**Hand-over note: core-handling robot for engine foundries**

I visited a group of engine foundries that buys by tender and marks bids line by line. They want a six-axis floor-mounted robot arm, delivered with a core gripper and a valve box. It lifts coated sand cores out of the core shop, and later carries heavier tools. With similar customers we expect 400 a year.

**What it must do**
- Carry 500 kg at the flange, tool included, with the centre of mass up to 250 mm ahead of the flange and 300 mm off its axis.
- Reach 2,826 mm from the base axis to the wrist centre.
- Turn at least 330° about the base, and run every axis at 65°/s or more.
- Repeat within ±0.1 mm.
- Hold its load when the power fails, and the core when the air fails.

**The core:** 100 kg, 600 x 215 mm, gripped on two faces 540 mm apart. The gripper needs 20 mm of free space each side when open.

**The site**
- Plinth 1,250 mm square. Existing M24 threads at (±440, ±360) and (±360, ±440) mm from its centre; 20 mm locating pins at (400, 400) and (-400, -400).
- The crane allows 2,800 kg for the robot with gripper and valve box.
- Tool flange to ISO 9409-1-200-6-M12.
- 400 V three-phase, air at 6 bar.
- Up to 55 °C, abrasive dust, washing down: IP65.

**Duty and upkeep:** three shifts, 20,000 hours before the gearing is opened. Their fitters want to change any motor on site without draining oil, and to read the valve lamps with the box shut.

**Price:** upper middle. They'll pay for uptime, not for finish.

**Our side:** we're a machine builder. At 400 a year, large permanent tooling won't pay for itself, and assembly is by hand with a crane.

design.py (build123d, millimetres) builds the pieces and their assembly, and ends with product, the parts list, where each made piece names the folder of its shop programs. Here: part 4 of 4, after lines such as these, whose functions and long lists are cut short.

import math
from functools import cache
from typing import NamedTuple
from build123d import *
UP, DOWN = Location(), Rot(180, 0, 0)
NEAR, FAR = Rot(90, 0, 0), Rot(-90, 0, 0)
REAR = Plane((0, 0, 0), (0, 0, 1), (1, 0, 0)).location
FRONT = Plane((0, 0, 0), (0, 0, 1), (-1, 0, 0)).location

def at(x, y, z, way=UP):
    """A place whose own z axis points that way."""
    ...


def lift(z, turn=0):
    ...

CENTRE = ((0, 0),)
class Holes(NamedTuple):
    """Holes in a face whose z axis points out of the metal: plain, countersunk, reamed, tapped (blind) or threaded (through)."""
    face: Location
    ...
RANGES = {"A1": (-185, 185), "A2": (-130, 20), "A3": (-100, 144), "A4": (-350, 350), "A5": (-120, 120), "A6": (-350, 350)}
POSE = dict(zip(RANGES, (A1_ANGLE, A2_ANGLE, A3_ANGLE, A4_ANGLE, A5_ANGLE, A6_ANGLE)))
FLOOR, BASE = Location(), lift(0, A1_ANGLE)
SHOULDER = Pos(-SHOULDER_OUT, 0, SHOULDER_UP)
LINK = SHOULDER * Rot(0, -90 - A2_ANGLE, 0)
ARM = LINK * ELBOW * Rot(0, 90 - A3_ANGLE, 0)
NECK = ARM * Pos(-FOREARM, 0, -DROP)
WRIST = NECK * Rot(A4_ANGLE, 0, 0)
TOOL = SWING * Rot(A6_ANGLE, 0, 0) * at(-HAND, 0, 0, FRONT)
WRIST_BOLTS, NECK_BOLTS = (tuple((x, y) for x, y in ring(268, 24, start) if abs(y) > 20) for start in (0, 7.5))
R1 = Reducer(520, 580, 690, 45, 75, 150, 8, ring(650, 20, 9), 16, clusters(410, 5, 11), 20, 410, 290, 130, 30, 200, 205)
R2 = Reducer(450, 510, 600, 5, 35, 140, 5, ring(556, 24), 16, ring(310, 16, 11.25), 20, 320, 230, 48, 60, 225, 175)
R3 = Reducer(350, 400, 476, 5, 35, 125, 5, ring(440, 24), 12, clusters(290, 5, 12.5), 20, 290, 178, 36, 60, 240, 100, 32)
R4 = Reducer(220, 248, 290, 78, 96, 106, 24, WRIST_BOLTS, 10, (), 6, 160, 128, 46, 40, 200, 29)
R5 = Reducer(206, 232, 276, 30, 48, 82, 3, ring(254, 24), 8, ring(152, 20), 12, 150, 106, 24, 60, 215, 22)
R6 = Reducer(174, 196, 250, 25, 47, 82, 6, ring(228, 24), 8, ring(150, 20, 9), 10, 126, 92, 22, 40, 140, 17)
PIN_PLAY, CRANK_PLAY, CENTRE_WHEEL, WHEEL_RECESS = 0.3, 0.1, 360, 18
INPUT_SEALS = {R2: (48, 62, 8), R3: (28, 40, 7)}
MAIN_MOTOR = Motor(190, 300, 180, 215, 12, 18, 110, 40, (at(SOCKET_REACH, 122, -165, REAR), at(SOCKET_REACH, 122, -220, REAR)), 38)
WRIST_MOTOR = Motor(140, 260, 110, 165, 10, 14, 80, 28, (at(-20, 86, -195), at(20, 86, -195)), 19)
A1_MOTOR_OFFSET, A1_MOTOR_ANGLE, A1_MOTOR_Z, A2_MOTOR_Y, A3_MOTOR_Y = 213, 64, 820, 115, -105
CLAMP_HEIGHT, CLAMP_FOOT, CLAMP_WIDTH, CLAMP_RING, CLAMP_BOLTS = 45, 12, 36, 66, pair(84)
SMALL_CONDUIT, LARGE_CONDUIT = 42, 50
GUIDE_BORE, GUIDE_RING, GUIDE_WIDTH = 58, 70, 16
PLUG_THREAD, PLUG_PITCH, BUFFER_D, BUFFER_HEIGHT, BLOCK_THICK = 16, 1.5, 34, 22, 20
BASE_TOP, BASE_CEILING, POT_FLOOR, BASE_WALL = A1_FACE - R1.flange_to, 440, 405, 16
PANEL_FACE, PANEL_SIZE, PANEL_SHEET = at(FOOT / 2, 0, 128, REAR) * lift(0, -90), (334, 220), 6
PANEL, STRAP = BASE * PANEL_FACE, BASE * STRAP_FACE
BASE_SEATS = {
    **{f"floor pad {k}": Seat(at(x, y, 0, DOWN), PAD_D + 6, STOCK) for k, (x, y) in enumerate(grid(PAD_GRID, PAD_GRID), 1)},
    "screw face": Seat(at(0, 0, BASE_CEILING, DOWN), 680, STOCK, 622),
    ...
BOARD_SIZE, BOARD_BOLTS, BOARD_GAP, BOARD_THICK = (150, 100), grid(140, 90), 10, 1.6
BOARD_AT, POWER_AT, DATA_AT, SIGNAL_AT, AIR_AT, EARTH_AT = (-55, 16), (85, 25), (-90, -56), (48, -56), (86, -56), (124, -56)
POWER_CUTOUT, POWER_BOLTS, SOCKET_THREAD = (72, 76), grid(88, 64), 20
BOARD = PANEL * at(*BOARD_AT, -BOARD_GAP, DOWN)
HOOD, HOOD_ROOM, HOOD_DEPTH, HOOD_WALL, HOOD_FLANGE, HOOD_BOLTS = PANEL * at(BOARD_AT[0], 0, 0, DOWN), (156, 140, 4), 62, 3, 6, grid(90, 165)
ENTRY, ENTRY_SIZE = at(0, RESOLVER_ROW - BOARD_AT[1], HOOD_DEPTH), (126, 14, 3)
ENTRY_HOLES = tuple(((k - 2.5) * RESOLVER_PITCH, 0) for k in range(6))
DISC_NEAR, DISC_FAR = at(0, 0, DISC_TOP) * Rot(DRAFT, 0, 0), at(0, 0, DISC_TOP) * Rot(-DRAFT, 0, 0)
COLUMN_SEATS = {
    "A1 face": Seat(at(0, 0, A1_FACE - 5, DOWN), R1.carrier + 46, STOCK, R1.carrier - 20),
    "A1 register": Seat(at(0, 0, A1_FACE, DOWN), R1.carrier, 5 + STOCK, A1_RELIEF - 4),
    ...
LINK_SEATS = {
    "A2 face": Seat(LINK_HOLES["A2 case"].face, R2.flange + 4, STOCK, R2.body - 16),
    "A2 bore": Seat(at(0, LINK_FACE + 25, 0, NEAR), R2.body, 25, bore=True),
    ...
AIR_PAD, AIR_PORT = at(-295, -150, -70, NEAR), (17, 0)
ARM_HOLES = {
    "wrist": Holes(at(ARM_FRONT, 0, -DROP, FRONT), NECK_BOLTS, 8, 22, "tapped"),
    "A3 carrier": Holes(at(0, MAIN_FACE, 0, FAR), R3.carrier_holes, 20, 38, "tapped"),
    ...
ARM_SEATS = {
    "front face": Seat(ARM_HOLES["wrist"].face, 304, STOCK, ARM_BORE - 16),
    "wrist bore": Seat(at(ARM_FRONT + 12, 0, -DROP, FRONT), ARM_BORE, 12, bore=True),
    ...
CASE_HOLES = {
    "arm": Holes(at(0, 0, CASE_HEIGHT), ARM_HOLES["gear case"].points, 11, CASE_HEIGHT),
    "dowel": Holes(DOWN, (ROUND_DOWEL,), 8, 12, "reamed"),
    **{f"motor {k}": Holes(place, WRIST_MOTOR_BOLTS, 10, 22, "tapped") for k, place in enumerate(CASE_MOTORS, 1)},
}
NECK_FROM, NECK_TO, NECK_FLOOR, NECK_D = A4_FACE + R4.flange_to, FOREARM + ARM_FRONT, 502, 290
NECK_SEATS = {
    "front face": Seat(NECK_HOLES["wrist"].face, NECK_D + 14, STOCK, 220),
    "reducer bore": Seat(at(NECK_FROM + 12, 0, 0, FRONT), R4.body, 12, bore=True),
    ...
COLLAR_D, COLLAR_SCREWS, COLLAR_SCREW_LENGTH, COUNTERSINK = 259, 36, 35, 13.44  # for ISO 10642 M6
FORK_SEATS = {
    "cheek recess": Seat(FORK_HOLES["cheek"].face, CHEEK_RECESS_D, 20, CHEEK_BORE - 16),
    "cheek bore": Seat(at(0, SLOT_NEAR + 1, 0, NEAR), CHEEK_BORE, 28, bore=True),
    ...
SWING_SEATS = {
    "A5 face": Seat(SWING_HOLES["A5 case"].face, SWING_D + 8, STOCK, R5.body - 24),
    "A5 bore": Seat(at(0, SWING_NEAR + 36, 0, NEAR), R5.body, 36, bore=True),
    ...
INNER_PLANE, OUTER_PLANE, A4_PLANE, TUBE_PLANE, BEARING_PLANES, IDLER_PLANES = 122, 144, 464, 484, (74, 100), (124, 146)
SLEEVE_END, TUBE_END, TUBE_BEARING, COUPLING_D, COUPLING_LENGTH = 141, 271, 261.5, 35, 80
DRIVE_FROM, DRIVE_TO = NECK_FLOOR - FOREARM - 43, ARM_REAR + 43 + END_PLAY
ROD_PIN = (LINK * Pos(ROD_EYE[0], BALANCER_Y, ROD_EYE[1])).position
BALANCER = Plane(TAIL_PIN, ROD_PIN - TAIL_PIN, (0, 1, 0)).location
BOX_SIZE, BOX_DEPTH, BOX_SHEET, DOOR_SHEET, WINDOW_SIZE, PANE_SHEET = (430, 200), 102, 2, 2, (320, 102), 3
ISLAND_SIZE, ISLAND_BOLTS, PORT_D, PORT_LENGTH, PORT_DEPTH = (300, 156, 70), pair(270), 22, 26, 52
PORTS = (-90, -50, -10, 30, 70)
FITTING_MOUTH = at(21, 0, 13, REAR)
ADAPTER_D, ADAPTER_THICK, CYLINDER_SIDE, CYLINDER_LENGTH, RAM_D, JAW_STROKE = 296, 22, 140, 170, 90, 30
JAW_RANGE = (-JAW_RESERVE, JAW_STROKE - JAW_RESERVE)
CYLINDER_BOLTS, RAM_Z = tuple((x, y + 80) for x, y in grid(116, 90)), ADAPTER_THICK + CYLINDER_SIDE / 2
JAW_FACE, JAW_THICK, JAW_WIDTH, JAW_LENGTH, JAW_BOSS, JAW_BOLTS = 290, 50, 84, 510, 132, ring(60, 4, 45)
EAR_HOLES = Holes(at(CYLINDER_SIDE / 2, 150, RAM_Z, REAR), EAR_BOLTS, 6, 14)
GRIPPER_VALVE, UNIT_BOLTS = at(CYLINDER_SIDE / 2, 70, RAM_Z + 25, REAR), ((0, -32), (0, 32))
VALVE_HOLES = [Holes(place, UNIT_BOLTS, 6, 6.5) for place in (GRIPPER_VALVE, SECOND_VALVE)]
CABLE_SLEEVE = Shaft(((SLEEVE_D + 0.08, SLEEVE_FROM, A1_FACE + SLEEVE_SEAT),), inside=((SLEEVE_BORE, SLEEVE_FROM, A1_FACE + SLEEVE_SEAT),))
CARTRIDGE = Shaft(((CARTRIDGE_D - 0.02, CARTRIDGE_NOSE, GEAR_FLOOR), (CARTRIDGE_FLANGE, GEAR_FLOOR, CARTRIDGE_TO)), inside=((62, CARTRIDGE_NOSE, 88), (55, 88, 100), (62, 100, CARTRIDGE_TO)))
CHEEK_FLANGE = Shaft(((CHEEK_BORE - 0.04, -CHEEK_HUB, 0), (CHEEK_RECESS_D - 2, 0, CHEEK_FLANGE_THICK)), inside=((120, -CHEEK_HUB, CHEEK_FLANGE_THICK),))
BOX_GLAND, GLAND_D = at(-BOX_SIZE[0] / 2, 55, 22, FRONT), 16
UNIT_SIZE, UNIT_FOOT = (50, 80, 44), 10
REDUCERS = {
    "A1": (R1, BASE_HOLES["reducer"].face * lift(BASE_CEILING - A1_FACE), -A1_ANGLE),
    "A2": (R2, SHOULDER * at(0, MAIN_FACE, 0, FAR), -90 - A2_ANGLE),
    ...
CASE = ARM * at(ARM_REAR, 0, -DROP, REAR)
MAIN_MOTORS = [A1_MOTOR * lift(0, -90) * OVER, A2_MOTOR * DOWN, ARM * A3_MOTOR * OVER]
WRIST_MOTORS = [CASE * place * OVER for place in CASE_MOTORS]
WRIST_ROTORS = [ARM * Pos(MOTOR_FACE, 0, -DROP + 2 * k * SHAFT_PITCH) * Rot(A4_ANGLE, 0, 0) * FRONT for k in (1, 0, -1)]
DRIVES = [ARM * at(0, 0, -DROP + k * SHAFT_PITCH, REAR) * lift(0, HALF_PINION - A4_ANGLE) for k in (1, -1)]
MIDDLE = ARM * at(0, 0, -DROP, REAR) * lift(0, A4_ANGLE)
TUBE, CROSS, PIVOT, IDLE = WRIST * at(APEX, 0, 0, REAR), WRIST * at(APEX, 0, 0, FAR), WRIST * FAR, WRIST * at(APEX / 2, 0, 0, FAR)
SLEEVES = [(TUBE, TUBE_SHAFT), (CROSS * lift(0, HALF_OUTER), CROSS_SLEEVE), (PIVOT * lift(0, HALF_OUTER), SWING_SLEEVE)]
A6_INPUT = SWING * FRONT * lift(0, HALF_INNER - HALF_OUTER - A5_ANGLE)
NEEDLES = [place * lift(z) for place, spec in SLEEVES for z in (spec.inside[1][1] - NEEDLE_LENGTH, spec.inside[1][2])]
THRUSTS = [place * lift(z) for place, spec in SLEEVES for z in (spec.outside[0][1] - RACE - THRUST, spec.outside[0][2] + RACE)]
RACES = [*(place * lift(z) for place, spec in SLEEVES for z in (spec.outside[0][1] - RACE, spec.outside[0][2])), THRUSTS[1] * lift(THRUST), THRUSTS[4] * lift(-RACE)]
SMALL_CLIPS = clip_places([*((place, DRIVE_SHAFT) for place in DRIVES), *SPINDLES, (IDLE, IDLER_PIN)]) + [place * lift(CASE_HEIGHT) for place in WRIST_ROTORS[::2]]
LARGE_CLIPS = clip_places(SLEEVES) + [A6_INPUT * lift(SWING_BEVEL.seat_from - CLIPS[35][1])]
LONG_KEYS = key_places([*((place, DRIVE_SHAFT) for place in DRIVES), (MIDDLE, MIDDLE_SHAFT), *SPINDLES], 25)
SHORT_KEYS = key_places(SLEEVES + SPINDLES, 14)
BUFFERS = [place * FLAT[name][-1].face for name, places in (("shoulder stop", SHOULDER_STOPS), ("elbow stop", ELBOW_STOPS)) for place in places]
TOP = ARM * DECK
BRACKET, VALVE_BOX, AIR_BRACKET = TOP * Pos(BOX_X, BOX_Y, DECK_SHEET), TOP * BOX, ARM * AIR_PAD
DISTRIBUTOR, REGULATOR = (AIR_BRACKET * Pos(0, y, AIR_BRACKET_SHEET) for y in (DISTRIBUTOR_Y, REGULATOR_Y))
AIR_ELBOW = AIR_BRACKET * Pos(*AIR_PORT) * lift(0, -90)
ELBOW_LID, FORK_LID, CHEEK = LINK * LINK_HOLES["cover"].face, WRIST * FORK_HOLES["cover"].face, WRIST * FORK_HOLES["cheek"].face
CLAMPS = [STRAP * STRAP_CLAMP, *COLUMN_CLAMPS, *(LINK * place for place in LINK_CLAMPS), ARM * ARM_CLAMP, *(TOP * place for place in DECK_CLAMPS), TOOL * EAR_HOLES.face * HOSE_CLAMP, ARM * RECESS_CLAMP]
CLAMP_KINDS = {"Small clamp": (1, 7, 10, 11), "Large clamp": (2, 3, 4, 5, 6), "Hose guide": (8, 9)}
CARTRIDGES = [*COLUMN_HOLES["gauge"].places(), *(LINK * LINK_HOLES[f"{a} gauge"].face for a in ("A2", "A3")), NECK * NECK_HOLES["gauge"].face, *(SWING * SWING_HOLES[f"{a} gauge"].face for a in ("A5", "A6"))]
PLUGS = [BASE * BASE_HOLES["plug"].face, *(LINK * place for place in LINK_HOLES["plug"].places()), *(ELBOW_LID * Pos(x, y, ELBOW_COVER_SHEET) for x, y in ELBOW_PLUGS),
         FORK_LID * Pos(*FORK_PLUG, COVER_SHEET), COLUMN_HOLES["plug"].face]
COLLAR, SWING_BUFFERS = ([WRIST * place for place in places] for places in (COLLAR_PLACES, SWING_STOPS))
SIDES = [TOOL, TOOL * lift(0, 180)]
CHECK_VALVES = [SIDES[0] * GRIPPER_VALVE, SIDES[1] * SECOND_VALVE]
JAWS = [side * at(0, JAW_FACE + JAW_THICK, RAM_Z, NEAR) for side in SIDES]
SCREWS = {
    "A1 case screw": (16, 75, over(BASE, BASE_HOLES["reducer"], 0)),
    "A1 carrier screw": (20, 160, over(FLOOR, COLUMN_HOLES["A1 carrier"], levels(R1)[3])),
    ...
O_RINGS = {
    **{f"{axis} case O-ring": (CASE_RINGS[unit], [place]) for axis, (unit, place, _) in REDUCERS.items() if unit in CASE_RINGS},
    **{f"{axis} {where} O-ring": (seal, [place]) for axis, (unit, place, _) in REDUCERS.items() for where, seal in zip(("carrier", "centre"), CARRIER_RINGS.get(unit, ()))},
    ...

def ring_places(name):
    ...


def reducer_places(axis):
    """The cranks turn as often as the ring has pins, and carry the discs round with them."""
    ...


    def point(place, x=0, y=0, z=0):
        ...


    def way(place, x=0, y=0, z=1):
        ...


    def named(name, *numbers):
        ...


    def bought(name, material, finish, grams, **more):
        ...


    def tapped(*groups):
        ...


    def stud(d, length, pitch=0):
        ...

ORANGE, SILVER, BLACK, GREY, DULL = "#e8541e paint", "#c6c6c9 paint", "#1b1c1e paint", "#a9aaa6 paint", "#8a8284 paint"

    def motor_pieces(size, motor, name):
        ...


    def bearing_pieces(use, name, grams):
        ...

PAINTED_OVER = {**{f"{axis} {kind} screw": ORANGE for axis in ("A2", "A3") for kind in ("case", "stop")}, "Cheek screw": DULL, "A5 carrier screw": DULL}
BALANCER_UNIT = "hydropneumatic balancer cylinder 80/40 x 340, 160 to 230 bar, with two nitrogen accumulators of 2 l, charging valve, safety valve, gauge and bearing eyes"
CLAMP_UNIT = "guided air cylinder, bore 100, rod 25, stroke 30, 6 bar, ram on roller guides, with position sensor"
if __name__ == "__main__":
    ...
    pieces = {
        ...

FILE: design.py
        **motor_pieces("Wrist", WRIST_MOTOR, "AC servomotor 400 V 4.5 kW at 3000 rpm, 21 N m at standstill, 50 N m peak, with 24 V brake 30 N m and resolver"),
        **bearing_pieces("Shaft", "sealed deep groove ball bearing 6004 2RS, 20 x 42 x 12", 69),
        **bearing_pieces("Sleeve", "deep groove ball bearing 6007, 35 x 62 x 14", 155),
        **bearing_pieces("Swing", "sealed deep groove ball bearing 61826 2RS, 130 x 165 x 18", 930),
        **bearing_pieces("Pinion", "deep groove ball bearing 6210, 50 x 90 x 20", 460),
        **bearing_pieces("Tube", "deep groove ball bearing 16007, 35 x 62 x 9", 110),
        "Sleeve seal": bought("radial shaft seal 110 x 130 x 12, FKM", "rubber FKM", "brown rubber", 80),
        "Coupling seal": bought("radial shaft seal 35 x 80 x 8, FKM", "rubber FKM", "brown rubber", 40),
        "Drive shaft seal": bought("radial shaft seal 24 x 40 x 7, FKM", "rubber FKM", "brown rubber", 10),
        "Swing seal": bought("radial shaft seal 130 x 150 x 10, FKM", "rubber FKM", "brown rubber", 75),
        **{name: {"bought": f"O-ring {seal.bore} x {seal.cord}, FKM", "material": "rubber FKM", "finish": "brown rubber"} for name, (seal, _) in O_RINGS.items()},
        "Fork cover O-ring": bought("O-ring 327 x 2, FKM", "rubber FKM", "brown rubber", 6),
        "Board box O-ring": bought("O-ring 190 x 2, FKM", "rubber FKM", "brown rubber", 4),
        "Cable entry": bought("split rubber grommet strip for six cables of 5 mm, cut-out 126 x 14", "rubber", "black rubber", 18),
        "Sealing air elbow": bought("push-in elbow M6, 6 mm tube, swivelling, 10 bar", "brass", "nickel", 8, threads=stud(6, 5)),
        "Needle bearing": bought("drawn cup needle bearing HK2012, 20 x 26 x 12", "bearing steel", "bright steel", 14),
        "Thrust bearing": bought("needle thrust bearing AXK2035, 20 x 35 x 2", "bearing steel", "bright steel", 5),
        "Thrust washer": bought("hardened thrust washer AS2035, 20 x 35 x 1", "bearing steel", "bright steel", 5),
        "Small circlip": bought("shaft circlip DIN 471 20 x 1.2, groove 19 x 1.3", "spring steel", "blackened spring steel", 1.3, flexible=True),
        "Large circlip": bought("shaft circlip DIN 471 35 x 1.5, groove 33 x 1.6", "spring steel", "blackened spring steel", 4, flexible=True),
        "Pinion circlip": bought("shaft circlip DIN 471 50 x 2, groove 47 x 2.15", "spring steel", "blackened spring steel", 10, flexible=True),
        "Long key": bought("parallel key DIN6885 A 6 x 6 x 25, steel C45", "steel C45", "bright steel", 7),
        "Short key": bought("parallel key DIN6885 A 6 x 6 x 14, steel C45", "steel C45", "bright steel", 4),
        "Collar pin": bought("slotted spring pin ISO 13337 8 x 22, light duty, 24 kN", "spring steel", "blackened spring steel", 2.8),
        "Collar screw": {"bought": f"ISO10642 M6x{COLLAR_SCREW_LENGTH} 10.9 with thread lock", "finish": SILVER},
        "Case dowel": {"bought": "ISO2338 8x20"},
        "Flange dowel": {"bought": "ISO2338 12x30"},
        "Balancer cylinder": bought(BALANCER_UNIT, "steel", BLACK, 52000),
        "Balancer rod": bought(BALANCER_UNIT, "steel", "chrome", 9000),
        "Buffer": bought("polyurethane stop buffer 34 x 22, stud M8", "TPU", "#cdbfa5 plastic", 40, threads=stud(8, 14)),
        "Swing buffer": bought("polyurethane stop buffer 25 x 4, stud M6", "TPU", "#cdbfa5 plastic", 8, threads=stud(6, 8)),
        "Zeroing cartridge": bought("gauge cartridge for zeroing an axis, M8, with cap", "stainless steel", "stainless steel", 45, threads=stud(8, 7)),
        "Oil plug": bought("magnetic screw plug DIN908 M16x1.5 with seal", "steel", "zinc steel", 24, threads=stud(PLUG_THREAD, 12, PLUG_PITCH)),
        **{f"{size} clamp": bought(f"hinged conduit clamp {bore} with foot", "PA6-GF30", "black plastic", 140) for size, bore in (("Small", SMALL_CONDUIT), ("Large", LARGE_CONDUIT))},
        "Hose guide": bought(f"hinged sliding ring {GUIDE_BORE} with foot", "PA6-GF30", "black plastic", 90),
        "Motor socket": bought("heavy-duty panel socket, modular insert, 18 x 40 A 690 V and 12 x 10 A", "aluminium", GREY, 520),
        "Data socket": bought("M17 panel socket, 4 poles, M20 thread, with leads", "brass", "nickel", 60, threads=stud(SOCKET_THREAD, 20, 1.5)),
        "Tool socket": bought("M17 panel socket, 4 poles, M20 thread", "brass", "nickel", 60, threads=stud(SOCKET_THREAD, 20, 1.5)),
        "Air inlet": bought("push-in bulkhead fitting for 8 mm hose, M20 thread", "brass", "nickel", 50, threads=stud(SOCKET_THREAD, 20, 1.5)),
        "Earth stud": bought("earthing stud M8 with nuts", "brass", "brass", 30, threads=stud(8, 22)),
        "Board standoff": bought("hexagon standoff M3 x 10, male and female", "brass", "nickel", 2, threads=stud(3, PANEL_SHEET) + tapped(Holes(lift(BOARD_GAP), CENTRE, 3, BOARD_GAP - 3))),
        "Door standoff": bought("hexagon standoff M6 x 100, female", "steel", "zinc steel", 45, threads=tapped(Holes(DOWN, CENTRE, 6, 20), Holes(lift(BOX_DEPTH - BOX_SHEET), CENTRE, 6, 20))),
        "Valve island": bought("valve island 24 V 8 W, IP65, five stations, fieldbus, for mounting through a wall", "aluminium", "#77787a plastic", 3200, threads=tapped(Holes(at(0, 0, BOX_SHEET, DOWN), ISLAND_BOLTS, 6, 14))),
        "Grommet": bought("rubber grommet with bend relief, hole 16, cable 7", "rubber", "black rubber", 5),
        "Signal distributor": bought("M12 fieldbus and power distributor 24 V", "PA6-GF30", "#9a9c98 plastic", 150),
        "Air regulator": bought("air regulator with gauge, 6 bar, with 0.1 bar outlet for sealing air", "aluminium", BLACK, 380),
        "Check valve": bought("piloted double check valve block, flanged on a cylinder's ports, with supply ports and plugs on three sides, ahead of its checks", "aluminium", "#4a5078 paint", 300),
        "Clamp cylinder": bought(CLAMP_UNIT, "aluminium", "#6c6866 paint", 7000, threads=tapped(*VALVE_HOLES, EAR_HOLES)),
        "Clamp ram": bought(CLAMP_UNIT, "steel", "#55524f paint", 6000, threads=tapped(Holes(at(0, JAW_FACE, RAM_Z, FAR), JAW_BOLTS, 12, 24))),
        "Sand core": bought("coated sand core of an engine casting", "sand", "#8a5450 paint", 100000, prop=True),
        **{name: {"bought": f"ISO4762 M{d}x{length} 12.9 with thread lock", "finish": PAINTED_OVER.get(name, "blackened steel")} for name, (d, length, _) in SCREWS.items()},
    }

    # ------------------------------------------------------------ bodies and order of assembly

    bodies = {"base": []}

    def on(body, *names):
        bodies.setdefault(body, []).extend(names)
        return list(names)

    def put(names, place=None, travel=0):
        """A step; the copies come down the place's z axis, or up it if travel is negative."""
        names = [names] if isinstance(names, str) else names
        return {"put": names, **({"from": way(place, z=math.copysign(1, travel)), "travel": abs(travel)} if travel else {})}

    def group(name, *steps):
        return {"group": name, "steps": list(steps)}

    def fit(body, name, places, travel, *numbers):
        """Steps for copies that each come along their own axis."""
        steps = {}
        for k in numbers or range(1, len(places) + 1):
            steps.setdefault(tuple(round(v, 4) for v in way(places[k - 1])), put([], places[k - 1], travel))["put"] += on(body, f"{name}-{k}")
        return list(steps.values())

    def drive_in(body, name, *numbers):
        _, length, places = SCREWS[name]
        return fit(body, name, places, length + 25, *numbers)

    CLAMP_COPIES = {k: f"{kind}-{copy}" for kind, numbers in CLAMP_KINDS.items() for copy, k in enumerate(numbers, 1)}

    def clamps(body, *numbers):
        return [put(on(body, CLAMP_COPIES[k]), CLAMPS[k - 1], 30) for k in numbers] + drive_in(body, "Clamp screw", *(2 * k - i for k in numbers for i in (1, 0)))

    def bearing(use, k, inner, outer):
        return on(inner, f"{use} bearing inner ring-{k}") + on(outer, f"{use} bearing outer ring-{k}")

    def reducer(axis, case, carrier, shaft):
        name = f"{axis} reducer"
        return (on(case, f"{name} case-1", f"{name} seal-1", *named(f"{name} bearing", 1, 2)) + on(carrier, f"{name} carrier-1") + on(shaft, f"{name} input-1")
                + (on(carrier, f"{name} input seal-1") if REDUCERS[axis][0] in INPUT_SEALS else [])
                + [on(f"{axis} {part} {k}", f"{name} {part}-{k}")[0] for part, count in (("crank", 3), ("disc", 2)) for k in range(1, count + 1)])

    def motor(size, k, body, rotor):
        name = f"{size} motor"
        return on(body, *(f"{name} {part}-{k}" for part in ("housing", "stator", "brake", "resolver")), *named(f"{name} bearing", 2 * k - 1, 2 * k)) + on(rotor, f"{name} rotor-{k}")

    def sealed(names, place, travel, *seals):
        """Steps that lay O-rings, given as (body, name, copy), in their grooves, and then put the whole."""
        return [group(f"{names[0]} sealed", put(names), *(step for body, name, k in seals for step in fit(body, f"{name} O-ring", ring_places(f"{name} O-ring"), 200, k))),
                put(f"@{names[0]} sealed", place, travel)]

    def cartridge(k, hollow, sleeve_name, bevel, clips):
        """A cartridge with its bearings, its hollow shaft and that shaft's bevel gear."""
        axis = SLEEVES[k - 1][0]
        return [put(on("wrist", f"Bearing cartridge-{k}")), put(bearing("Sleeve", 2 * k - 1, hollow, "wrist"), axis, -30), put(bearing("Sleeve", 2 * k, hollow, "wrist"), axis, 30),
                put(on(hollow, sleeve_name), axis, 110), *fit(hollow, "Needle bearing", NEEDLES, -20, 2 * k - 1), *fit(hollow, "Needle bearing", NEEDLES, 20, 2 * k),
                {"put": on(hollow, f"Short key-{2 * k - 1}"), "path": [way(axis, 7, 0, 0), way(axis, z=-60)]}, put(on(hollow, bevel), axis, -60), *fit(hollow, "Large circlip", LARGE_CLIPS, -15, clips)]

    def thrust(body, k, travel, *outer):
        """A thrust cage on its washer, and the outer washer if it has one."""
        return [*fit(body, "Thrust washer", RACES, travel, k), *fit(body, "Thrust bearing", THRUSTS, travel, k), *(step for n in outer for step in fit(body, "Thrust washer", RACES, travel, n))]

    def drive_shaft(k, body):
        axis = DRIVES[k - 1]
        return [put(on(body, f"Drive shaft-{k}"), axis, 950), put(bearing("Shaft", k, body, "arm"), axis, -90), put(bearing("Shaft", k + 2, body, "arm"), axis, 70),
                *({"put": on(body, f"Long key-{n}"), "path": [way(axis, 6, 0, 0), way(axis, z=out)]} for n, out in ((2 * k - 1, -90), (2 * k, 60))),
                put(on(body, f"Pinion-{k}"), axis, -70), put(on(body, f"Pinion-{k + 2}"), axis, 60),
                *fit(body, "Small circlip", SMALL_CLIPS, -25, 2 * k - 1), *fit(body, "Small circlip", SMALL_CLIPS, 15, 2 * k)]

    def geared_motor(k, rotor, pinion, clip):
        return [group(rotor, put(motor("Wrist", k, "arm", rotor)), *fit("arm", "Wrist motor O-ring", ring_places("Wrist motor O-ring"), 80, k),
                      put(on(rotor, f"Pinion-{pinion}"), WRIST_ROTORS[k - 1], 60), *fit(rotor, "Small circlip", SMALL_CLIPS, 15, clip)), put(f"@{rotor}", CASE, 80)]

    def jaw(k):
        body = f"jaw {k}"
        return [put(on("flange", f"Clamp cylinder-{k}") + on(body, f"Clamp ram-{k}"), TOOL, 40), *drive_in("flange", "Cylinder screw", *range(4 * k - 3, 4 * k + 1)),
                put(on(body, f"Jaw-{k}"), JAWS[k - 1], -40), *drive_in(body, "Jaw screw", *range(4 * k - 3, 4 * k + 1)),
                put(on(body, f"Pad plate-{k}"), JAWS[k - 1], 40), *drive_in(body, "Pad screw", 2 * k - 1, 2 * k), put(on(body, f"Jaw pad-{k}"), JAWS[k - 1], 30)]

    # The cable set is made up with its panel on the bench. The balancer is pinned without pressure, and charged when the gears have their oil.
    order = [
        put(on("base", "Base-1")), put(on("base", "Sleeve seal-1"), UP, 120), *fit("base", "Oil plug", PLUGS, 30, 1),
        put(on("base", "Base drum-1"), UP, 480), *drive_in("base", "Drum screw"),
        group("panel", put(on("base", "Connector panel-1")), put(on("base", "Motor socket-1", "Data socket-1", "Tool socket-1", "Air inlet-1", "Earth stud-1"), PANEL, 40),
              *drive_in("base", "Socket screw"), put(on("base", *named("Board standoff", 1, 2, 3, 4)), BOARD, 30), put(on("base", "Resolver board-1"), BOARD, 30), *drive_in("base", "Board screw"),
              group("board box", put(on("base", "Board box-1")), put(on("base", "Board box O-ring-1"), HOOD, -20), put(on("base", "Cable entry-1"), HOOD, 20)),
              put("@board box", HOOD, 70), *drive_in("base", "Board box screw")),
        group("column", put(on("column", "Column-1")), put(on("column", "Cable sleeve-1"), UP, -50),
              *sealed(reducer("A1", "base", "column", "A1 centre gear"), UP, -200, ("base", "A1 case", 1), ("column", "A1 carrier", 1)), *drive_in("column", "A1 carrier screw")),
        put("@column", UP, 220), *fit("base", "A1 case screw", SCREWS["A1 case screw"][2], BASE_CEILING + 90),
        group("strap", put(on("base", "Clamp strap-1")), *clamps("base", 1)), {"put": ["@strap"], "path": [[0, 0, 10], way(BASE, 320, 0, 0)]},
        {"put": on("base", *named("Strap screw", 1, 2)), "path": [[0, 0, 25], way(BASE, 120, 0, 0)]}, put("@panel", PANEL, 60), *drive_in("base", "Panel screw"),
        put(on("column", *named("Disc cover", 1, 2)), DISC_NEAR, 20), *drive_in("column", "Disc cover screw"), put(on("column", CLAMP_COPIES[2]), CLAMPS[1], 30),
        {"put": on("column", *named("Clamp screw", 3, 4)), "path": [way(CLAMPS[1], z=45), [0, 300, 0]]}, *clamps("column", 3), *fit("column", "Zeroing cartridge", CARTRIDGES, 20, 1),
        *fit("column", "Oil plug", PLUGS, 30, 7),
        group("link", put(on("link", "Link arm-1")), *sealed(reducer("A2", "link", "column", "A2 rotor"), NEAR, 130, ("link", "A2 case", 1)),
              *sealed(reducer("A3", "link", "arm", "A3 rotor"), NEAR, 130, ("link", "A3 case", 1), ("arm", "A3 carrier", 1), ("arm", "A3 centre", 1)),
              *drive_in("link", "A2 case screw"), *drive_in("link", "A3 case screw"), put(on("link", *named("Shoulder stop", 1, 2), *named("Elbow stop", 1, 2)), NEAR, 40),
              *drive_in("link", "A2 stop screw"), *drive_in("link", "A3 stop screw"), *fit("link", "Buffer", BUFFERS, 25),
              *fit("link", "Oil plug", PLUGS, 30, 2, 3), *fit("link", "Zeroing cartridge", CARTRIDGES, 20, 2, 3), *clamps("link", 4, 5)),
        put("@link", FAR, 400), *drive_in("column", "A2 carrier screw"),
        group("A1 pinion", put(on("A1 rotor", "A1 reducer pinion-1")), put(bearing("Pinion", 1, "A1 rotor", "column"), UP, 250), put(on("A1 rotor", "Pinion circlip-1"), UP, 230)),
        put("@A1 pinion", UP, 320), *sealed(motor("Main", 1, "column", "A1 rotor"), UP, 300, ("column", "Main motor", 1)),
        *sealed(motor("Main", 2, "column", "A2 rotor"), NEAR, 480, ("column", "Main motor", 2)),
        *fit("column", "Main motor screw", SCREWS["Main motor screw"][2], 480, *range(1, 9)),
        put(on("balancer", "Balancer cylinder-1") + on("balancer rod", "Balancer rod-1"), FAR, 200),
        put(on("column", "Balancer pin-1") + on("link", "Balancer pin-2"), FAR, 120), *drive_in("column", "Balancer screw", 1), *drive_in("link", "Balancer screw", 2),
        put(on("arm", "Arm-1"), NEAR, 300), *drive_in("arm", "A3 carrier screw"),
        group("input housing", put(on("arm", "Input housing-1")), put(on("arm", "Coupling seal-1", *named("Drive shaft seal", 1, 2), "Input housing O-ring-1"), CASE, 30)),
        put("@input housing", CASE, -30), *drive_in("arm", "Input housing screw"), *drive_shaft(1, "A4 shaft"), *drive_shaft(2, "A6 shaft"),
        group("middle shaft", put(on("A5 rotor", "Middle shaft-1")), *fit("A5 rotor", "Long key", LONG_KEYS, 15, 5, 6), put(on("A5 rotor", "Coupling-1"), MIDDLE, -50), put(on("A5 rotor", "Coupling-2"), MIDDLE, 50)),
        put("@middle shaft", MIDDLE, 900), put(on("arm", *named("Case dowel", 1, 2)), CASE, 25), put(on("arm", "Gear case-1"), CASE, 60), *drive_in("arm", "Gear case screw"),
        *clamps("arm", 6, 11), *fit("arm", "Zeroing cartridge", CARTRIDGES, 20, 4),
        *sealed(on("link", "Elbow cover-1"), FAR, 30, ("link", "Elbow cover", 1)), *drive_in("link", "Elbow cover screw"), *fit("link", "Oil plug", PLUGS, 30, 4, 5),
        group("wrist", put(on("wrist", "Fork-1")), *fit("wrist", "Swing buffer", SWING_BUFFERS, 25),
              group("swing", put(on("swing", "Swing housing-1")), *sealed(reducer("A5", "swing", "wrist", "A5 input"), PIVOT, -120, ("swing", "A5 case", 1)),
                    *drive_in("swing", "A5 case screw"), put(on("swing", "Swing seal-1"), PIVOT, 60), put(bearing("Swing", 1, "wrist", "swing"), PIVOT, 60),
                    group("A6 gearing", put(reducer("A6", "swing", "flange", "A6 input")), put(on("swing", "A6 case O-ring-1"), TOOL, -200),
                          put(on("A6 input", "Swing bevel gear-2"), A6_INPUT, -60), *fit("A6 input", "Large circlip", LARGE_CLIPS, -15, 9)),
                    put("@A6 gearing", TOOL, 210), *drive_in("swing", "A6 case screw"), put(on("flange", "Tool flange-1"), TOOL, 20), *drive_in("flange", "A6 carrier screw"),
                    *fit("swing", "Zeroing cartridge", CARTRIDGES, 20, 5, 6)),
              put("@swing", TOOL, 330), put(on("wrist", "Cheek flange-1"), CHEEK, 60), *drive_in("wrist", "Cheek screw"), *drive_in("wrist", "A5 carrier screw"), put(on("wrist", "Cheek cap-1"), CHEEK, 30),
              group("tube cartridge", *cartridge(1, "tube", "Tube shaft-1", "Outer bevel gear-1", 1), *fit("tube", "Large circlip", LARGE_CLIPS, 170, 2),
                    put(on("A5 rotor", "Central shaft-1"), TUBE, 260), *thrust("A5 rotor", 1, -30), *fit("A5 rotor", "Short key", SHORT_KEYS, 12, 7),
                    put(on("A5 rotor", "Inner bevel gear-1"), TUBE, -30), *fit("A5 rotor", "Small circlip", SMALL_CLIPS, -15, 5), *thrust("A5 rotor", 2, 70, 7),
                    *fit("A5 rotor", "Small circlip", SMALL_CLIPS, 70, 6), *fit("A5 rotor", "Long key", LONG_KEYS, 15, 7)),
              put("@tube cartridge", TUBE, 120), *drive_in("wrist", "Cartridge screw", 1, 2, 3, 4),
              group("cross cartridge", *cartridge(2, "cross sleeve", "Cross sleeve-1", "Outer bevel gear-2", 5), *fit("cross sleeve", "Short key", SHORT_KEYS, 7, 4),
                    put(on("cross shaft", "Cross shaft-1"), CROSS, 130), *thrust("cross shaft", 3, -30), *thrust("cross shaft", 4, 30),
                    *fit("cross shaft", "Short key", SHORT_KEYS, 12, 8, 9), put(on("cross shaft", "Inner bevel gear-2"), CROSS, -30), *fit("cross shaft", "Small circlip", SMALL_CLIPS, -15, 7)),
              put("@cross cartridge", CROSS, 160),
              group("swing cartridge", *cartridge(3, "swing sleeve", "Swing sleeve-1", "Swing bevel gear-1", 7), *fit("swing sleeve", "Short key", SHORT_KEYS, 7, 6),
                    put(on("A5 input", "Swing shaft-1"), PIVOT, 200), *thrust("A5 input", 5, -80, 8), *thrust("A5 input", 6, 30),
                    *fit("A5 input", "Small circlip", SMALL_CLIPS, -80, 9), *fit("A5 input", "Short key", SHORT_KEYS, 12, 10, 11)),
              put("@swing cartridge", PIVOT, 230), *drive_in("wrist", "Cartridge screw", *range(5, 13)), put(on("wrist", "Idler pin-1"), IDLE, 80),
              put(on("cross sleeve", "Sleeve gear-1") + on("swing sleeve", "Sleeve gear-2"), IDLE, 70), *fit("cross sleeve", "Large circlip", LARGE_CLIPS, 40, 6), *fit("swing sleeve", "Large circlip", LARGE_CLIPS, 40, 8),
              put(bearing("Shaft", 5, "wrist", "A6 idler"), IDLE, 60), put(on("A6 idler", "Idler gear-1"), IDLE, 60), *fit("wrist", "Small circlip", SMALL_CLIPS, 50, 11), *fit("wrist", "Small circlip", SMALL_CLIPS, 40, 12),
              put(on("cross shaft", "Shaft gear-1") + on("A5 input", "Shaft gear-2"), IDLE, 40), *fit("cross shaft", "Small circlip", SMALL_CLIPS, 20, 8), *fit("A5 input", "Small circlip", SMALL_CLIPS, 20, 10),
              put(bearing("Shaft", 6, "wrist", "A5 idler"), IDLE, 40), put(on("A5 idler", "Idler gear-2"), IDLE, 40), *fit("wrist", "Small circlip", SMALL_CLIPS, 25, 13),
              group("fork cover", put(on("wrist", "Fork cover-1")), put(on("wrist", "Fork cover O-ring-1"), IDLE, -20)),
              put("@fork cover", IDLE, 25), *drive_in("wrist", "Fork cover screw"), *fit("wrist", "Oil plug", PLUGS, 30, 6),
              *sealed(reducer("A4", "arm", "wrist", "A4 input"), TUBE, 230, ("wrist", "A4 carrier", 1)), *fit("wrist", "Collar pin", COLLAR, 50), *fit("wrist", "Collar screw", COLLAR, 50),
              put(on("A4 input", "A4 gear-1"), TUBE, 110), *fit("tube", "Large circlip", LARGE_CLIPS, 90, 3), *fit("tube", "Short key", SHORT_KEYS, 15, 2), put(on("tube", "Tube gear-1"), TUBE, 90), *fit("tube", "Large circlip", LARGE_CLIPS, 70, 4),
              put(bearing("Tube", 1, "tube", "arm"), TUBE, 70)),
        put("@wrist", TUBE, -140), *({"put": on("arm", f"Wrist screw-{k}"), "path": [way(NECK * FRONT, z=37), way(NECK * FRONT, x / 3, y / 3, 0)]} for k, (x, y) in enumerate(WRIST_BOLTS, 1)),
        *geared_motor(1, "A4 rotor", 5, 14), *sealed(motor("Wrist", 2, "arm", "A5 rotor"), CASE, 80, ("arm", "Wrist motor", 2)), *geared_motor(3, "A6 rotor", 6, 15), *drive_in("arm", "Wrist motor screw"),
        *sealed(motor("Main", 3, "arm", "A3 rotor"), NEAR, 130, ("arm", "Main motor", 3)), *drive_in("arm", "Main motor screw", *range(9, 13)),
        put(on("arm", "Counterweight-1"), CASE, 420), *drive_in("arm", "Counterweight screw"),
        put(on("arm", "Sealing air elbow-1"), NEAR, 20), put(on("arm", "Air bracket-1"), NEAR, 30), *drive_in("arm", "Air bracket screw"),
        put(on("arm", "Signal distributor-1", "Air regulator-1"), NEAR, 20), *drive_in("arm", "Unit screw", 1, 2, 3, 4),
        put(on("arm", *named("Deck post", 1, 2, 3, 4)), TOP, 30), group("deck", put(on("arm", "Deck-1")), *clamps("arm", 7, 8, 9)), put("@deck", TOP, 90), *drive_in("arm", "Deck screw"),
        put(on("arm", "Box bracket-1"), TOP, 30), *drive_in("arm", "Bracket screw"), put(on("arm", "Valve box-1"), VALVE_BOX, 30), put(on("arm", "Grommet-1"), VALVE_BOX * BOX_GLAND, 20),
        {"put": on("arm", "Valve island-1"), "path": [way(VALVE_BOX, 0, PORT_LENGTH + 6, 0), way(VALVE_BOX, z=BOX_DEPTH + 20)]},
        put(on("arm", *named("Door standoff", 1, 2, 3, 4)), VALVE_BOX, 120), *drive_in("arm", "Box screw"),
        group("door", put(on("arm", "Box door-1")), put(on("arm", "Box window-1"), VALVE_BOX, -20)), put("@door", VALVE_BOX, 30), *drive_in("arm", "Door screw"),
        put(on("flange", "Flange dowel-1"), TOOL, 30),
        put(on("flange", "Gripper adapter-1"), TOOL, 40), *drive_in("flange", "Adapter screw"), *jaw(1), *jaw(2),
        put(on("flange", "Hose ear-1"), TOOL * EAR_HOLES.face, 20), *drive_in("flange", "Ear screw"), *clamps("flange", 10),
        put(on("flange", *named("Check valve", 1, 2)), TOOL * GRIPPER_VALVE, 30), *drive_in("flange", "Unit screw", 5, 6, 7, 8), put(on("flange", "Sand core-1"), TOOL, 260),
    ]

    # The couplings and the idler gears are pressed on with retaining compound, which also shuts the couplings' keyways
    HOLLOW_SHAFTS = ["Tube shaft-1"] * 2 + ["Cross sleeve-1"] * 2 + ["Swing sleeve-1"] * 2
    pressed = [
        ("Cable sleeve-1", "Column-1"), ("Sleeve seal-1", "Base-1"), ("Coupling seal-1", "Input housing-1"), ("Cheek cap-1", "Cheek flange-1"), ("Idler pin-1", "Fork-1"), ("A4 gear-1", "A4 reducer input-1"),
        ("Coupling-1", "Middle shaft-1"), ("Coupling-2", "Middle shaft-1"), ("Case dowel-1", "Arm-1"), ("Case dowel-2", "Arm-1"), ("Flange dowel-1", "Tool flange-1"),
        ("Swing bearing inner ring-1", "Bearing cartridge-3"), ("Swing bearing outer ring-1", "Swing housing-1"),
        ("Pinion bearing inner ring-1", "A1 reducer pinion-1"), ("Pinion bearing outer ring-1", "Column-1"), ("Tube bearing inner ring-1", "Tube shaft-1"), ("Tube bearing outer ring-1", "Input housing-1"),
        ("Drive shaft seal-1", "Input housing-1"), ("Drive shaft seal-2", "Input housing-1"), ("Swing seal-1", "Swing housing-1"),
        *((pin, "Fork-1") for pin in named("Collar pin", *range(1, COLLAR_SCREWS + 1))),
        *zip(named("Shaft bearing inner ring", *range(1, 7)), named("Drive shaft", 1, 2, 1, 2) + ["Idler pin-1"] * 2),
        *zip(named("Shaft bearing outer ring", *range(1, 7)), ["Input housing-1"] * 2 + ["Arm-1"] * 2 + named("Idler gear", 1, 2)),
        *zip(named("Sleeve bearing inner ring", *range(1, 7)), HOLLOW_SHAFTS),
        *zip(named("Sleeve bearing outer ring", *range(1, 7)), named("Bearing cartridge", 1, 1, 2, 2, 3, 3)),
        *zip(named("Needle bearing", *range(1, 7)), HOLLOW_SHAFTS),
    ]
    # The window is bonded with an elastic glue.
    joins = [[a, b, "press"] for a, b in pressed] + [["Box window-1", "Box door-1", "glue"], *([f"Jaw pad-{k}", f"Pad plate-{k}", "glue"] for k in (1, 2))]

    # ------------------------------------------------------------ joints and gearing

    def hinge(name, parent, place, moves=None):
        limits = {"range": [end - POSE[name] for end in RANGES[name]]} if name in RANGES else {}
        return {"name": name, "type": "hinge", "on": parent, "moves": moves or name, "at": point(place), "axis": way(place), **limits}

    CARRIERS = {axis: REDUCERS[axis][1] for axis in REDUCERS}
    joints = [
        hinge("A1", "base", CARRIERS["A1"], "column"), hinge("A2", "column", SHOULDER * NEAR, "link"), hinge("A3", "link", ARM * NEAR, "arm"),
        hinge("A4", "arm", CARRIERS["A4"], "wrist"), hinge("A5", "wrist", WRIST * NEAR, "swing"), hinge("A6", "swing", CARRIERS["A6"], "flange"),
        {**hinge("balancer", "column", BALANCER), "range": [-8, 20]},
        {"name": "balancer rod", "type": "slide", "on": "balancer", "moves": "balancer rod", "at": list(ROD_PIN), "axis": way(BALANCER, 1, 0, 0), "range": [-20, 320]},
        *({"name": f"jaw {k}", "type": "slide", "on": "flange", "moves": f"jaw {k}", "at": point(side, 0, CYLINDER_LENGTH, RAM_Z), "axis": way(side, 0, 1, 0), "range": list(JAW_RANGE)} for k, side in enumerate(SIDES, 1)),
    ]
    couples = []

    def follow(name, parent, place, drive, ratio, between, unit=False):
        joints.append(hinge(name, parent, place))
        couples.append({"follows": name, "drive": drive, "ratio": ratio, "between": between, **({"unit": True} if unit else {})})

    # In each reducer the input turns three cranks, which carry two discs round the pins of the case.
    CRANK_TURNS = {axis: REDUCERS[axis][0].pins * (1 if axis == "A3" else -1) for axis in REDUCERS}
    for axis, carrier in zip(REDUCERS, ("column", "column", "arm", "wrist", "wrist", "flange")):
        places, name, output = reducer_places(axis), f"{axis} reducer", "case" if axis in ("A2", "A5") else "carrier"
        first, second = (place * Pos(REDUCERS[axis][0].crank_circle / 2, 0) for place in places["disc"])
        for k, place in enumerate(places["crank"], 1):
            follow(f"{axis} crank {k}", carrier, place, f"{axis} disc 1", -1, [f"{name} crank-{k}", f"{name} disc-1"], True)
        follow(f"{axis} disc 1", f"{axis} crank 1", first, axis, -CRANK_TURNS[axis], [f"{name} disc-1", f"{name} {output}-1"], True)
        couples.insert(0, couples.pop())
        follow(f"{axis} disc 2", f"{axis} crank 1", second * DOWN, f"{axis} crank 1", -1, [f"{name} disc-2", f"{name} crank-1"], True)
        for disc in joints[-2:]:  # a disc only orbits; the crank turns in it as far as the axis travels
            disc["range"] = sorted(CRANK_TURNS[axis] * (POSE[axis] - limit) for limit in RANGES[axis])

    def reducer_shaft(name, parent, axis, ratio):
        follow(name, parent, CARRIERS[axis], f"{axis} crank 1", ratio / CRANK_TURNS[axis], [f"{axis} reducer input-1", f"{axis} reducer crank-1"], True)

    A1_SPUR = CENTRE_WHEEL / (2 * A1_MOTOR_OFFSET - CENTRE_WHEEL)
    reducer_shaft("A1 centre gear", "column", "A1", R1.ratio / A1_SPUR)
    follow("A1 rotor", "column", MAIN_MOTORS[0], "A1 centre gear", -A1_SPUR, ["A1 reducer pinion-1", "A1 reducer input-1"], True)
    reducer_shaft("A2 rotor", "column", "A2", R2.ratio)
    reducer_shaft("A3 rotor", "arm", "A3", -R3.ratio)
    reducer_shaft("A4 input", "arm", "A4", R4.ratio)
    follow("A4 shaft", "arm", DRIVES[0], "A4 input", -1, ["Pinion-1", "A4 gear-1"])
    follow("A4 rotor", "arm", WRIST_ROTORS[0] * DOWN, "A4 shaft", -1, ["Pinion-5", "Pinion-3"])
    reducer_shaft("A5 input", "wrist", "A5", R5.ratio)
    follow("A5 idler", "wrist", IDLE, "A5 input", -1, ["Idler gear-2", "Shaft gear-2"])
    follow("cross shaft", "wrist", CROSS, "A5 idler", -1, ["Shaft gear-1", "Idler gear-2"])
    follow("A5 rotor", "wrist", TUBE, "cross shaft", -1, ["Inner bevel gear-1", "Inner bevel gear-2"])
    reducer_shaft("A6 input", "swing", "A6", R6.ratio)
    follow("swing sleeve", "wrist", PIVOT, "A6 input", 1, ["Swing bevel gear-1", "Swing bevel gear-2"])
    follow("A6 idler", "wrist", IDLE, "swing sleeve", -1, ["Idler gear-1", "Sleeve gear-2"])
    follow("cross sleeve", "wrist", CROSS, "A6 idler", -1, ["Sleeve gear-1", "Idler gear-1"])
    follow("tube", "wrist", TUBE, "cross sleeve", -1, ["Outer bevel gear-1", "Outer bevel gear-2"])
    follow("A6 shaft", "arm", DRIVES[1], "tube", -1, ["Pinion-2", "Tube gear-1"])
    follow("A6 rotor", "arm", WRIST_ROTORS[2] * DOWN, "A6 shaft", -1, ["Pinion-6", "Pinion-4"])

    def servo(axis, size, k, speed, **coupled):
        """Torque at the joint: the motor's at standstill and at peak, times the ratio, at 85% efficiency. At full speed 60% of the rated torque lasts."""
        rated, peak = (round(0.85 * REDUCERS[axis][0].ratio * torque, -2) for torque in {"Main": (48, 150), "Wrist": (21, 50)}[size])
        return {"joint": axis, "by": [f"{size} motor stator-{k}", f"{size} motor rotor-{k}"], "rated": rated, "peak": peak, "speed": speed, "brake": True, **coupled}

    # The wrist is coupled: the controller adds A4's turn to motor 5, and the turns of A4 and A5 to motor 6; "with" names only one of these
    drives = [
        servo("A1", "Main", 1, 90), servo("A2", "Main", 2, 80), servo("A3", "Main", 3, 75),
        servo("A4", "Wrist", 1, 90), servo("A5", "Wrist", 2, 83, **{"with": "A4"}), servo("A6", "Wrist", 3, 130, **{"with": "A5"}),
        *({"joint": f"jaw {k}", "by": [f"Clamp cylinder-{k}", f"Clamp ram-{k}"], "rated": 4000, "peak": 4000, "speed": 60} for k in (1, 2)),
    ]

    # ------------------------------------------------------------ wiring
    # The controller stands in a cabinet of its own, with the six servo amplifiers, the brake outputs and the stop button that cuts them.
    # 400 V drives: one amplifier each, through the motor socket; 16 A for motors 1 to 3 (4 mm2), 8 A for motors 4 to 6 (1.5 mm2).
    # These are mean currents at full load; peaks of 95 and 32 A last under a second, and the brakes take over at rest.
    # Earth: a core in each motor's cable to the socket's frame, and a 16 mm2 lead from the cabinet to the M8 stud; the joints' faces are bare of paint.
    # 24 V brakes: 1.8 A each for motors 1 to 3 and 1.3 A for motors 4 to 6, on a pair in the motor's cable; they hold when the power is off.
    # 24 V logic: 0.4 A, through the data socket to J7 of the resolver board, which makes 12 V and 3.3 V and reads resolvers 1 to 6 on J1 to J6.
    # 24 V tool supply with its bus: 1 A, through the tool socket and the distributor to the valve island, which reads the gripper's sensor.
    # Air at 6 bar: from the inlet through the regulator to the valve island, and on two hoses to the check valves, one on each clamp cylinder, which hold it if the air fails.
    # Air at 0.1 bar: from the regulator into the arm, to keep dust out.

    def end(copy, by, place, **more):
        return {"on": copy, "by": by, "at": point(place), "out": way(place), "row": way(place, 1, 0, 0), **more}

    def led(frame, *points):
        return [point(frame, *p) for p in points]

    def clamped(*numbers):
        return {f"clamp {k}": {"by": CLAMP_COPIES[k], "at": point(CLAMPS[k - 1], z=CLAMP_HEIGHT), "along": way(CLAMPS[k - 1], 0, 1, 0)} for k in numbers}

    def covered(cover, *via):
        return {"via": list(via), "cover": cover}

    def conduit(bore, *via):
        return covered(f"conduit {bore}", *via)

    def cable(kind, start, finish, *cores, **more):
        return {"kind": kind, "from": start, "to": finish, "cores": [[net, str(pin), str(pin), colour, amps] for pin, (net, colour, amps) in enumerate(cores, 1)], **more}

    def hose(start, finish, d=8):
        return {"kind": "black PU hose", "d": d, "from": start, "to": finish}

    def motor_cables(k):
        size, amps, d, brake = (4, 16, 13, 1.8) if k <= 3 else (1.5, 8, 9, 1.3)
        phases = [(f"M{k} {phase}", colour, amps) for phase, colour in zip("UVW", ("brown", "black", "grey"))]
        return [
            cable(f"4x{size}+2x0.75 screened robot cable 600 V", f"feed {k}", f"motor {k}", *phases, ("PE", "green-yellow", 0), (f"BRAKE{k}+", "white 0.75 mm2", brake), (f"BRAKE{k}-", "blue 0.75 mm2", brake), d=d),
            cable("6x0.14 screened twisted pair robot cable", f"board {k}", f"resolver {k}", ("EXC", "red", 0.05), ("GND", "blue", 0.05), (f"SIN{k}", "yellow", 0.01), ("VMID", "green", 0.01),
                  (f"COS{k}", "pink", 0.01), ("VMID", "grey", 0.01)),
        ]

    def bus(start, finish, supply="TOOL24V", common="TOOL0V", name="BUS"):
        return cable("4x0.34 screened twisted pair robot cable", start, finish, (supply, "brown", 1), (common, "blue", 1), (f"{name}_A", "white", 0.05), (f"{name}_B", "black", 0.05), d=6)

    MOTORS = [("Main", k, place, MAIN_MOTOR) for k, place in enumerate(MAIN_MOTORS, 1)] + [("Wrist", k, place, WRIST_MOTOR) for k, place in enumerate(WRIST_MOTORS, 1)]
    motor_ends = {}
    for axis, (size, k, place, servomotor) in enumerate(MOTORS, 1):
        marked = {"keyed": "by its cable's length and a numbered sleeve"}
        motor_ends |= {
            f"feed {axis}": end("Motor socket-1", "ferrule", PANEL * Pos(*POWER_AT) * at(0, 12.5 * (axis - 3.5), PANEL_SHEET - 25, DOWN), pitch=8),
            f"board {axis}": {"board": "Resolver board-1", "ref": f"J{axis}", "after": "Board screw-4", **marked},
            f"motor {axis}": end(f"{size} motor housing-{k}", "M23 6", place * servomotor.sockets[0], **marked),
            f"resolver {axis}": end(f"{size} motor housing-{k}", "M17 6", place * servomotor.sockets[1], **marked),
        }

    INSIDE = {name: PANEL * at(*spot, PANEL_SHEET - 20, DOWN) for name, spot in (("data", DATA_AT), ("tool", SIGNAL_AT), ("air", AIR_AT))}
    OUTLETS = [VALVE_BOX * at(x, BOX_SHEET - BOX_SIZE[1] / 2 - PORT_LENGTH, PORT_DEPTH, NEAR) for x in PORTS]
    UNIT_FRONT, UNIT_REAR, UNIT_TOP = at(-UNIT_SIZE[0] / 2, 0, 28, FRONT), at(UNIT_SIZE[0] / 2, 0, 28, REAR), at(0, UNIT_SIZE[1] / 2 - 15, 32, FAR)
    OVER_ARM, IN_COLUMN = led(ARM, (-310, -70, 185)), [[290, 250, 720], [285, 310, 800], [255, 240, 870], [255, 150, 810], [265, 50, 780], [180, -40, 810], [-100, -70, 880]]
    SPARE_LOOP = [(-480, -200, 40), (-520, -215, -45), (-440, -235, -114), (-270, -245, -114), (-160, -240, -60), (-160, -235, 30), (-240, -225, 115)]
    # The tool hose slides through two guides: as it winds round the wrist, it draws on the loop over the counterweight.
    RESERVE = [(500, -150, 245), (650, -100, 262), (700, 30, 305), (650, 140, 350), (500, 125, 350)]
    THROUGH_GUIDES = [point(CLAMPS[k - 1], 0, y, CLAMP_HEIGHT) for k in CLAMP_KINDS["Hose guide"] for y in (-40, 40)]
    UNDER_WRIST = [(-385, 140, 285), (-520, 200, 140), (-665, 320, -230), (-780, 370, -410), (-960, 350, -455), (-1100, 270, -390)]
    TAILS = {"feed": (270, 270, 285, 275, 280, 285), "entry": (270, 262, 255, 255, 255, 255)}
    WRIST_TAILS = {"motor": (400, 385, 450), "resolver": (390, 400, 535)}

    harnesses = [
        {
            "name": "Cable set",
            "ends": {**motor_ends, "tool socket": end("Tool socket-1", "solder", INSIDE["tool"], pitch=3), "inlet": end("Air inlet-1", "fitting", INSIDE["air"]),
                     "distributor": end("Signal distributor-1", "M12 4", DISTRIBUTOR * UNIT_TOP), "regulator": end("Air regulator-1", "fitting", REGULATOR * UNIT_FRONT)},
            "holds": {**clamped(1, 2, 3, 4, 5, 6, 11),
                      **{f"entry {k}": {"by": "Cable entry-1", "at": point(HOOD * ENTRY, x, y, HOOD_WALL / 2), "along": way(HOOD), "after": "Board box screw-4"} for k, (x, y) in enumerate(ENTRY_HOLES, 1)}},
            "runs": [
                *([f"{kind} {k}", length, "clamp 1"] for kind, lengths in TAILS.items() for k, length in enumerate(lengths, 1)),
                *([f"board {k}", 42, f"entry {k}"] for k in range(1, 7)),
                ["tool socket", 265, "clamp 1"], ["inlet", 275, "clamp 1"],
                covered("braid", "clamp 1", 1320, point(BASE, 90, 0, 110), [0, 0, 260], [0, 0, 600], [40, -40, 750], [190, -90, 735], [280, 20, 700], "clamp 2"),
                conduit(37, "clamp 2", 600, [250, 295, 670], [100, 335, 640], [-50, 330, 640], "clamp 3"),
                conduit(37, "clamp 3", 1230, [-290, 500, 700], [-390, 600, 900], [-410, 560, 1200], "clamp 4"),
                conduit(37, "clamp 4", 180, "clamp 5"),
                conduit(37, "clamp 5", 1180, *led(LINK, (-20, 490, 1000), (-170, 540, 1250)), *led(ARM, (-310, 400, 160)), "clamp 6"),
                conduit(31, "clamp 6", 725, *led(ARM, (-285, -85, 185), (-180, -182, 160), (20, -180, 135)), "clamp 11"),
                *(["clamp 2", length, [245, 330, z], f"{kind} 1"] for kind, length, z in (("motor", 462, 860), ("resolver", 510, 900))),
                *(["clamp 2", 1320, *IN_COLUMN, f"{kind} 2"] for kind in ("motor", "resolver")),
                *(["clamp 6", length, *OVER_ARM, *led(ARM, (-250, y, 150)), f"{kind} 3"] for kind, length, y in (("motor", 500, -225), ("resolver", 555, -265))),
                *(["clamp 11", length, *led(ARM, (350, -135, z)), f"{kind} {k}"] for kind, lengths in WRIST_TAILS.items() for k, length, z in zip((4, 5, 6), lengths, (30, -35, -130))),
                ["clamp 6", 300, *OVER_ARM, "distributor"],
                ["clamp 6", 660, *led(ARM, (-370, -70, 170), (-440, -165, 20), (-410, -185, -150)), "regulator"],
            ],
            "cables": [*(each for k in range(1, 7) for each in motor_cables(k)), bus("tool socket", "distributor"), hose("inlet", "regulator")],
        },
        {
            "name": "Data lead", "after": "Board screw-4",
            "ends": {"socket": end("Data socket-1", "lead", INSIDE["data"], pitch=3), "board": {"board": "Resolver board-1", "ref": "J7"}},
            "runs": [{"via": ["socket", 125, "board"], "cover": "twisted"}],
            "wires": [[net, f"socket.{pin}", f"board.{pin}", f"AWG24 {colour}", amps]
                      for pin, (net, colour, amps) in enumerate((("+24V", "red", 0.4), ("GND", "black", 0.4), ("RS485_A", "white", 0.05), ("RS485_B", "green", 0.05)), 1)],
        },
        {
            "name": "Valve cable", "after": "Valve island-1",
            "ends": {"distributor": end("Signal distributor-1", "M12 4", DISTRIBUTOR * UNIT_FRONT),
                     "island": end("Valve island-1", "screw", VALVE_BOX * BOX_GLAND * lift((ISLAND_SIZE[0] - BOX_SIZE[0]) / 2), pitch=3.5)},
            "holds": {"grommet": {"by": "Grommet-1", "at": point(VALVE_BOX * BOX_GLAND), "along": way(VALVE_BOX * BOX_GLAND)}},
            "runs": [covered("grey sleeve", "distributor", 1400, *led(ARM, *SPARE_LOOP, (-264, -200, 220), (-253, -170, 360), (-196, -110, 505)), "grommet"), ["grommet", 63, "island"]],
            "cables": [bus("distributor", "island")],
        },
        {
            "name": "Valve air",
            "ends": {"regulator": end("Air regulator-1", "fitting", REGULATOR * UNIT_REAR), "island": end("Valve island-1", "fitting", OUTLETS[0])},
            "runs": [covered("grey sleeve", "regulator", 780, *led(ARM, (-195, -200, -130), (-185, -215, 40), (-60, -222, 150), (60, -190, 235), (88, -150, 325)), "island")],
            "cables": [hose("regulator", "island")],
        },
        {
            "name": "Sealing air",
            "ends": {"regulator": end("Air regulator-1", "fitting", REGULATOR * UNIT_TOP * Pos(*AIR_PORT)), "arm": end("Sealing air elbow-1", "fitting", AIR_ELBOW * FITTING_MOUTH)},
            "runs": [["regulator", 76, "arm"]],
            "cables": [hose("regulator", "arm", 6)],
        },
        *({
            "name": f"Second cylinder, {name} air",
            "ends": {"valve": end("Check valve-1", "fitting", CHECK_VALVES[0] * UNIT_TOP * Pos(x, 0)),
                     "second valve": end("Check valve-2", "fitting", CHECK_VALVES[1] * at(x, 15 - UNIT_SIZE[1] / 2, 32, NEAR))},
            "runs": [["valve", 91, "second valve"]],
            "cables": [hose("valve", "second valve", 6)],
        } for name, x in (("closing", 12), ("opening", -12))),
        {
            "name": "Tool hose",
            "ends": {"sensor input": end("Valve island-1", "M8 3", OUTLETS[2]), "close": end("Valve island-1", "fitting", OUTLETS[3]), "open": end("Valve island-1", "fitting", OUTLETS[4]),
                     "sensor": end("Clamp cylinder-1", "lead", TOOL * Pos(30, 150, ADAPTER_THICK + CYLINDER_SIDE), pitch=1.5),
                     **{name: end("Check valve-1", "fitting", TOOL * GRIPPER_VALVE * UNIT_REAR * Pos(0, y)) for name, y in (("closing", -12), ("opening", 12))}},
            "holds": clamped(7, 10),
            "runs": [
                *([name, length, "clamp 7"] for name, length in (("sensor input", 240), ("close", 230), ("open", 200))),
                conduit(31, "clamp 7", 3670, *led(ARM, *RESERVE), *THROUGH_GUIDES, *led(ARM, *UNDER_WRIST), *led(TOOL, (-60, 225, -90), (70, 205, -60), (121, 175, 60)), "clamp 10"),
                *(["clamp 10", length, name] for name, length in (("sensor", 200), ("closing", 250), ("opening", 220))),
            ],
            "cables": [hose("close", "closing"), hose("open", "opening"),
                       cable("3x0.25 robot cable", "sensor input", "sensor", ("TOOL24V", "brown", 0.05), ("TOOL0V", "blue", 0.05), ("GRIPPED", "black", 0.01))],
        },
    ]

    # ------------------------------------------------------------ fits

    def bores(seats, *titles):
        return [{"at": point(seats[title].floor, z=2), "d": seats[title].d, "size": "H7", "ra": 1.6} for title in titles]

    def dowel_holes(holes, size):
        return [{"at": point(place, z=-5), "d": holes.d, "size": size, "position": 0.08} for place in holes.places()]

    def spigot(spec):
        d, start, finish = spec.outside[0]
        return [{"at": [d / 2, 0, (start + finish) / 2], "size": "h6"}]

    def seats(d, band, *heights):
        return [{"at": [0, d / 2, z], "size": band} for z in heights]

    BANDS = {"20 k6": [0, 0.015], "20 g6": [-0.02, 0], "35 k6": [0, 0.018], "62 N7": [-0.039, 0], "165 N7": [-0.052, 0]}
    tolerances = {name: {"general": "ISO 2768-mK", "features": features} for name, features in {
        "Base": bores(BASE_SEATS, "reducer bore", "seal bore"),
        "Column": bores(COLUMN_SEATS, "A1 register", "A2 register", "sleeve bore", "A1 motor pilot", "pinion bearing seat", "A2 motor pilot"),
        "Link arm": bores(LINK_SEATS, "A2 bore", "A3 bore"),
        "Arm": bores(ARM_SEATS, "wrist bore", "A3 register", "motor pilot") + dowel_holes(ARM_HOLES["dowel"], "H7"),
        "Gear case": dowel_holes(CASE_HOLES["dowel"], "H9"),
        "Input housing": bores(NECK_SEATS, "reducer bore", "bearing bore", "seal bore", "shaft seal bore -1", "shaft seal bore 1") + [{"at": [NECK_TO + 4, NECK_SEATS["rear face"].inner / 2, 0], "size": "h7"}],
        "Fork": bores(FORK_SEATS, "cheek bore", "swing bore", "cross bore", "tube bore", "carrier register"),
        "Swing housing": bores(SWING_SEATS, "A5 bore", "A6 bore", "seal bore") + [{**bores(SWING_SEATS, "bearing bore")[0], "size": BANDS["165 N7"]}],
        "Cheek flange": spigot(CHEEK_FLANGE), "Cable sleeve": spigot(CABLE_SLEEVE),
        "Bearing cartridge": spigot(CARTRIDGE) + seats(62, BANDS["62 N7"], *(z + 7 for z in BEARING_PLANES)),
        "Tube shaft": seats(35, BANDS["35 k6"], BEARING_PLANES[1], TUBE_BEARING + 4),
        **{name: seats(35, BANDS["35 k6"], BEARING_PLANES[1]) for name in ("Cross sleeve", "Swing sleeve")},
        "Drive shaft": seats(20, BANDS["20 k6"], DRIVE_FROM + 49) + seats(20, BANDS["20 g6"], DRIVE_TO - 49),
        "Idler pin": seats(20, BANDS["20 k6"], *(z + 6 for z in IDLER_PLANES)),
    }.items()}

    product = {
        "name": "Six-axis foundry robot arm, 500 kg, with core gripper",
        "yearly": 400,
        "pieces": pieces,
        "bodies": bodies,
        "joins": joins,
        "joints": joints,
        "couples": couples,
        "loops": [{"between": ["balancer rod", "link"], "at": list(ROD_PIN), "axis": [0, 1, 0]}],
        "stops": [{"joint": f"jaw {k}", "at": end, "between": [f"Clamp ram-{k}", f"Clamp cylinder-{k}"]} for k in (1, 2) for end in JAW_RANGE],
        "drives": drives,
        "tools": [{"on": "Tool flange-1", "at": point(TOOL), "payload_kg": 500}],
        "harnesses": harnesses,
        "tolerances": tolerances,
        "order": order,
        "show": [
            {"move": {"A1": 55, "A2": 40, "A3": -25, "A4": -5, "A5": 35, "A6": 40}, "seconds": 1.5},
            {"move": {"A2": 62, "A3": -32, "A5": 20}, "seconds": 0.8},
            {"move": {"jaw 1": JAW_RANGE[1], "jaw 2": JAW_RANGE[1]}, "seconds": 0.5},
            {"move": {"jaw 1": 0, "jaw 2": 0}, "seconds": 0.5},
            {"move": {"A1": -45, "A2": 20, "A3": -50, "A4": 70, "A5": -45, "A6": -90}, "seconds": 2},
            {"move": {axis: 0 for axis in RANGES}, "seconds": 1.5},
        ],
        "stands": False,
        "mounted": ["Base-1"],
        "spec": {"grams": 2495000, "volts": 400, "ip": 65, "ambient": 55},
    }
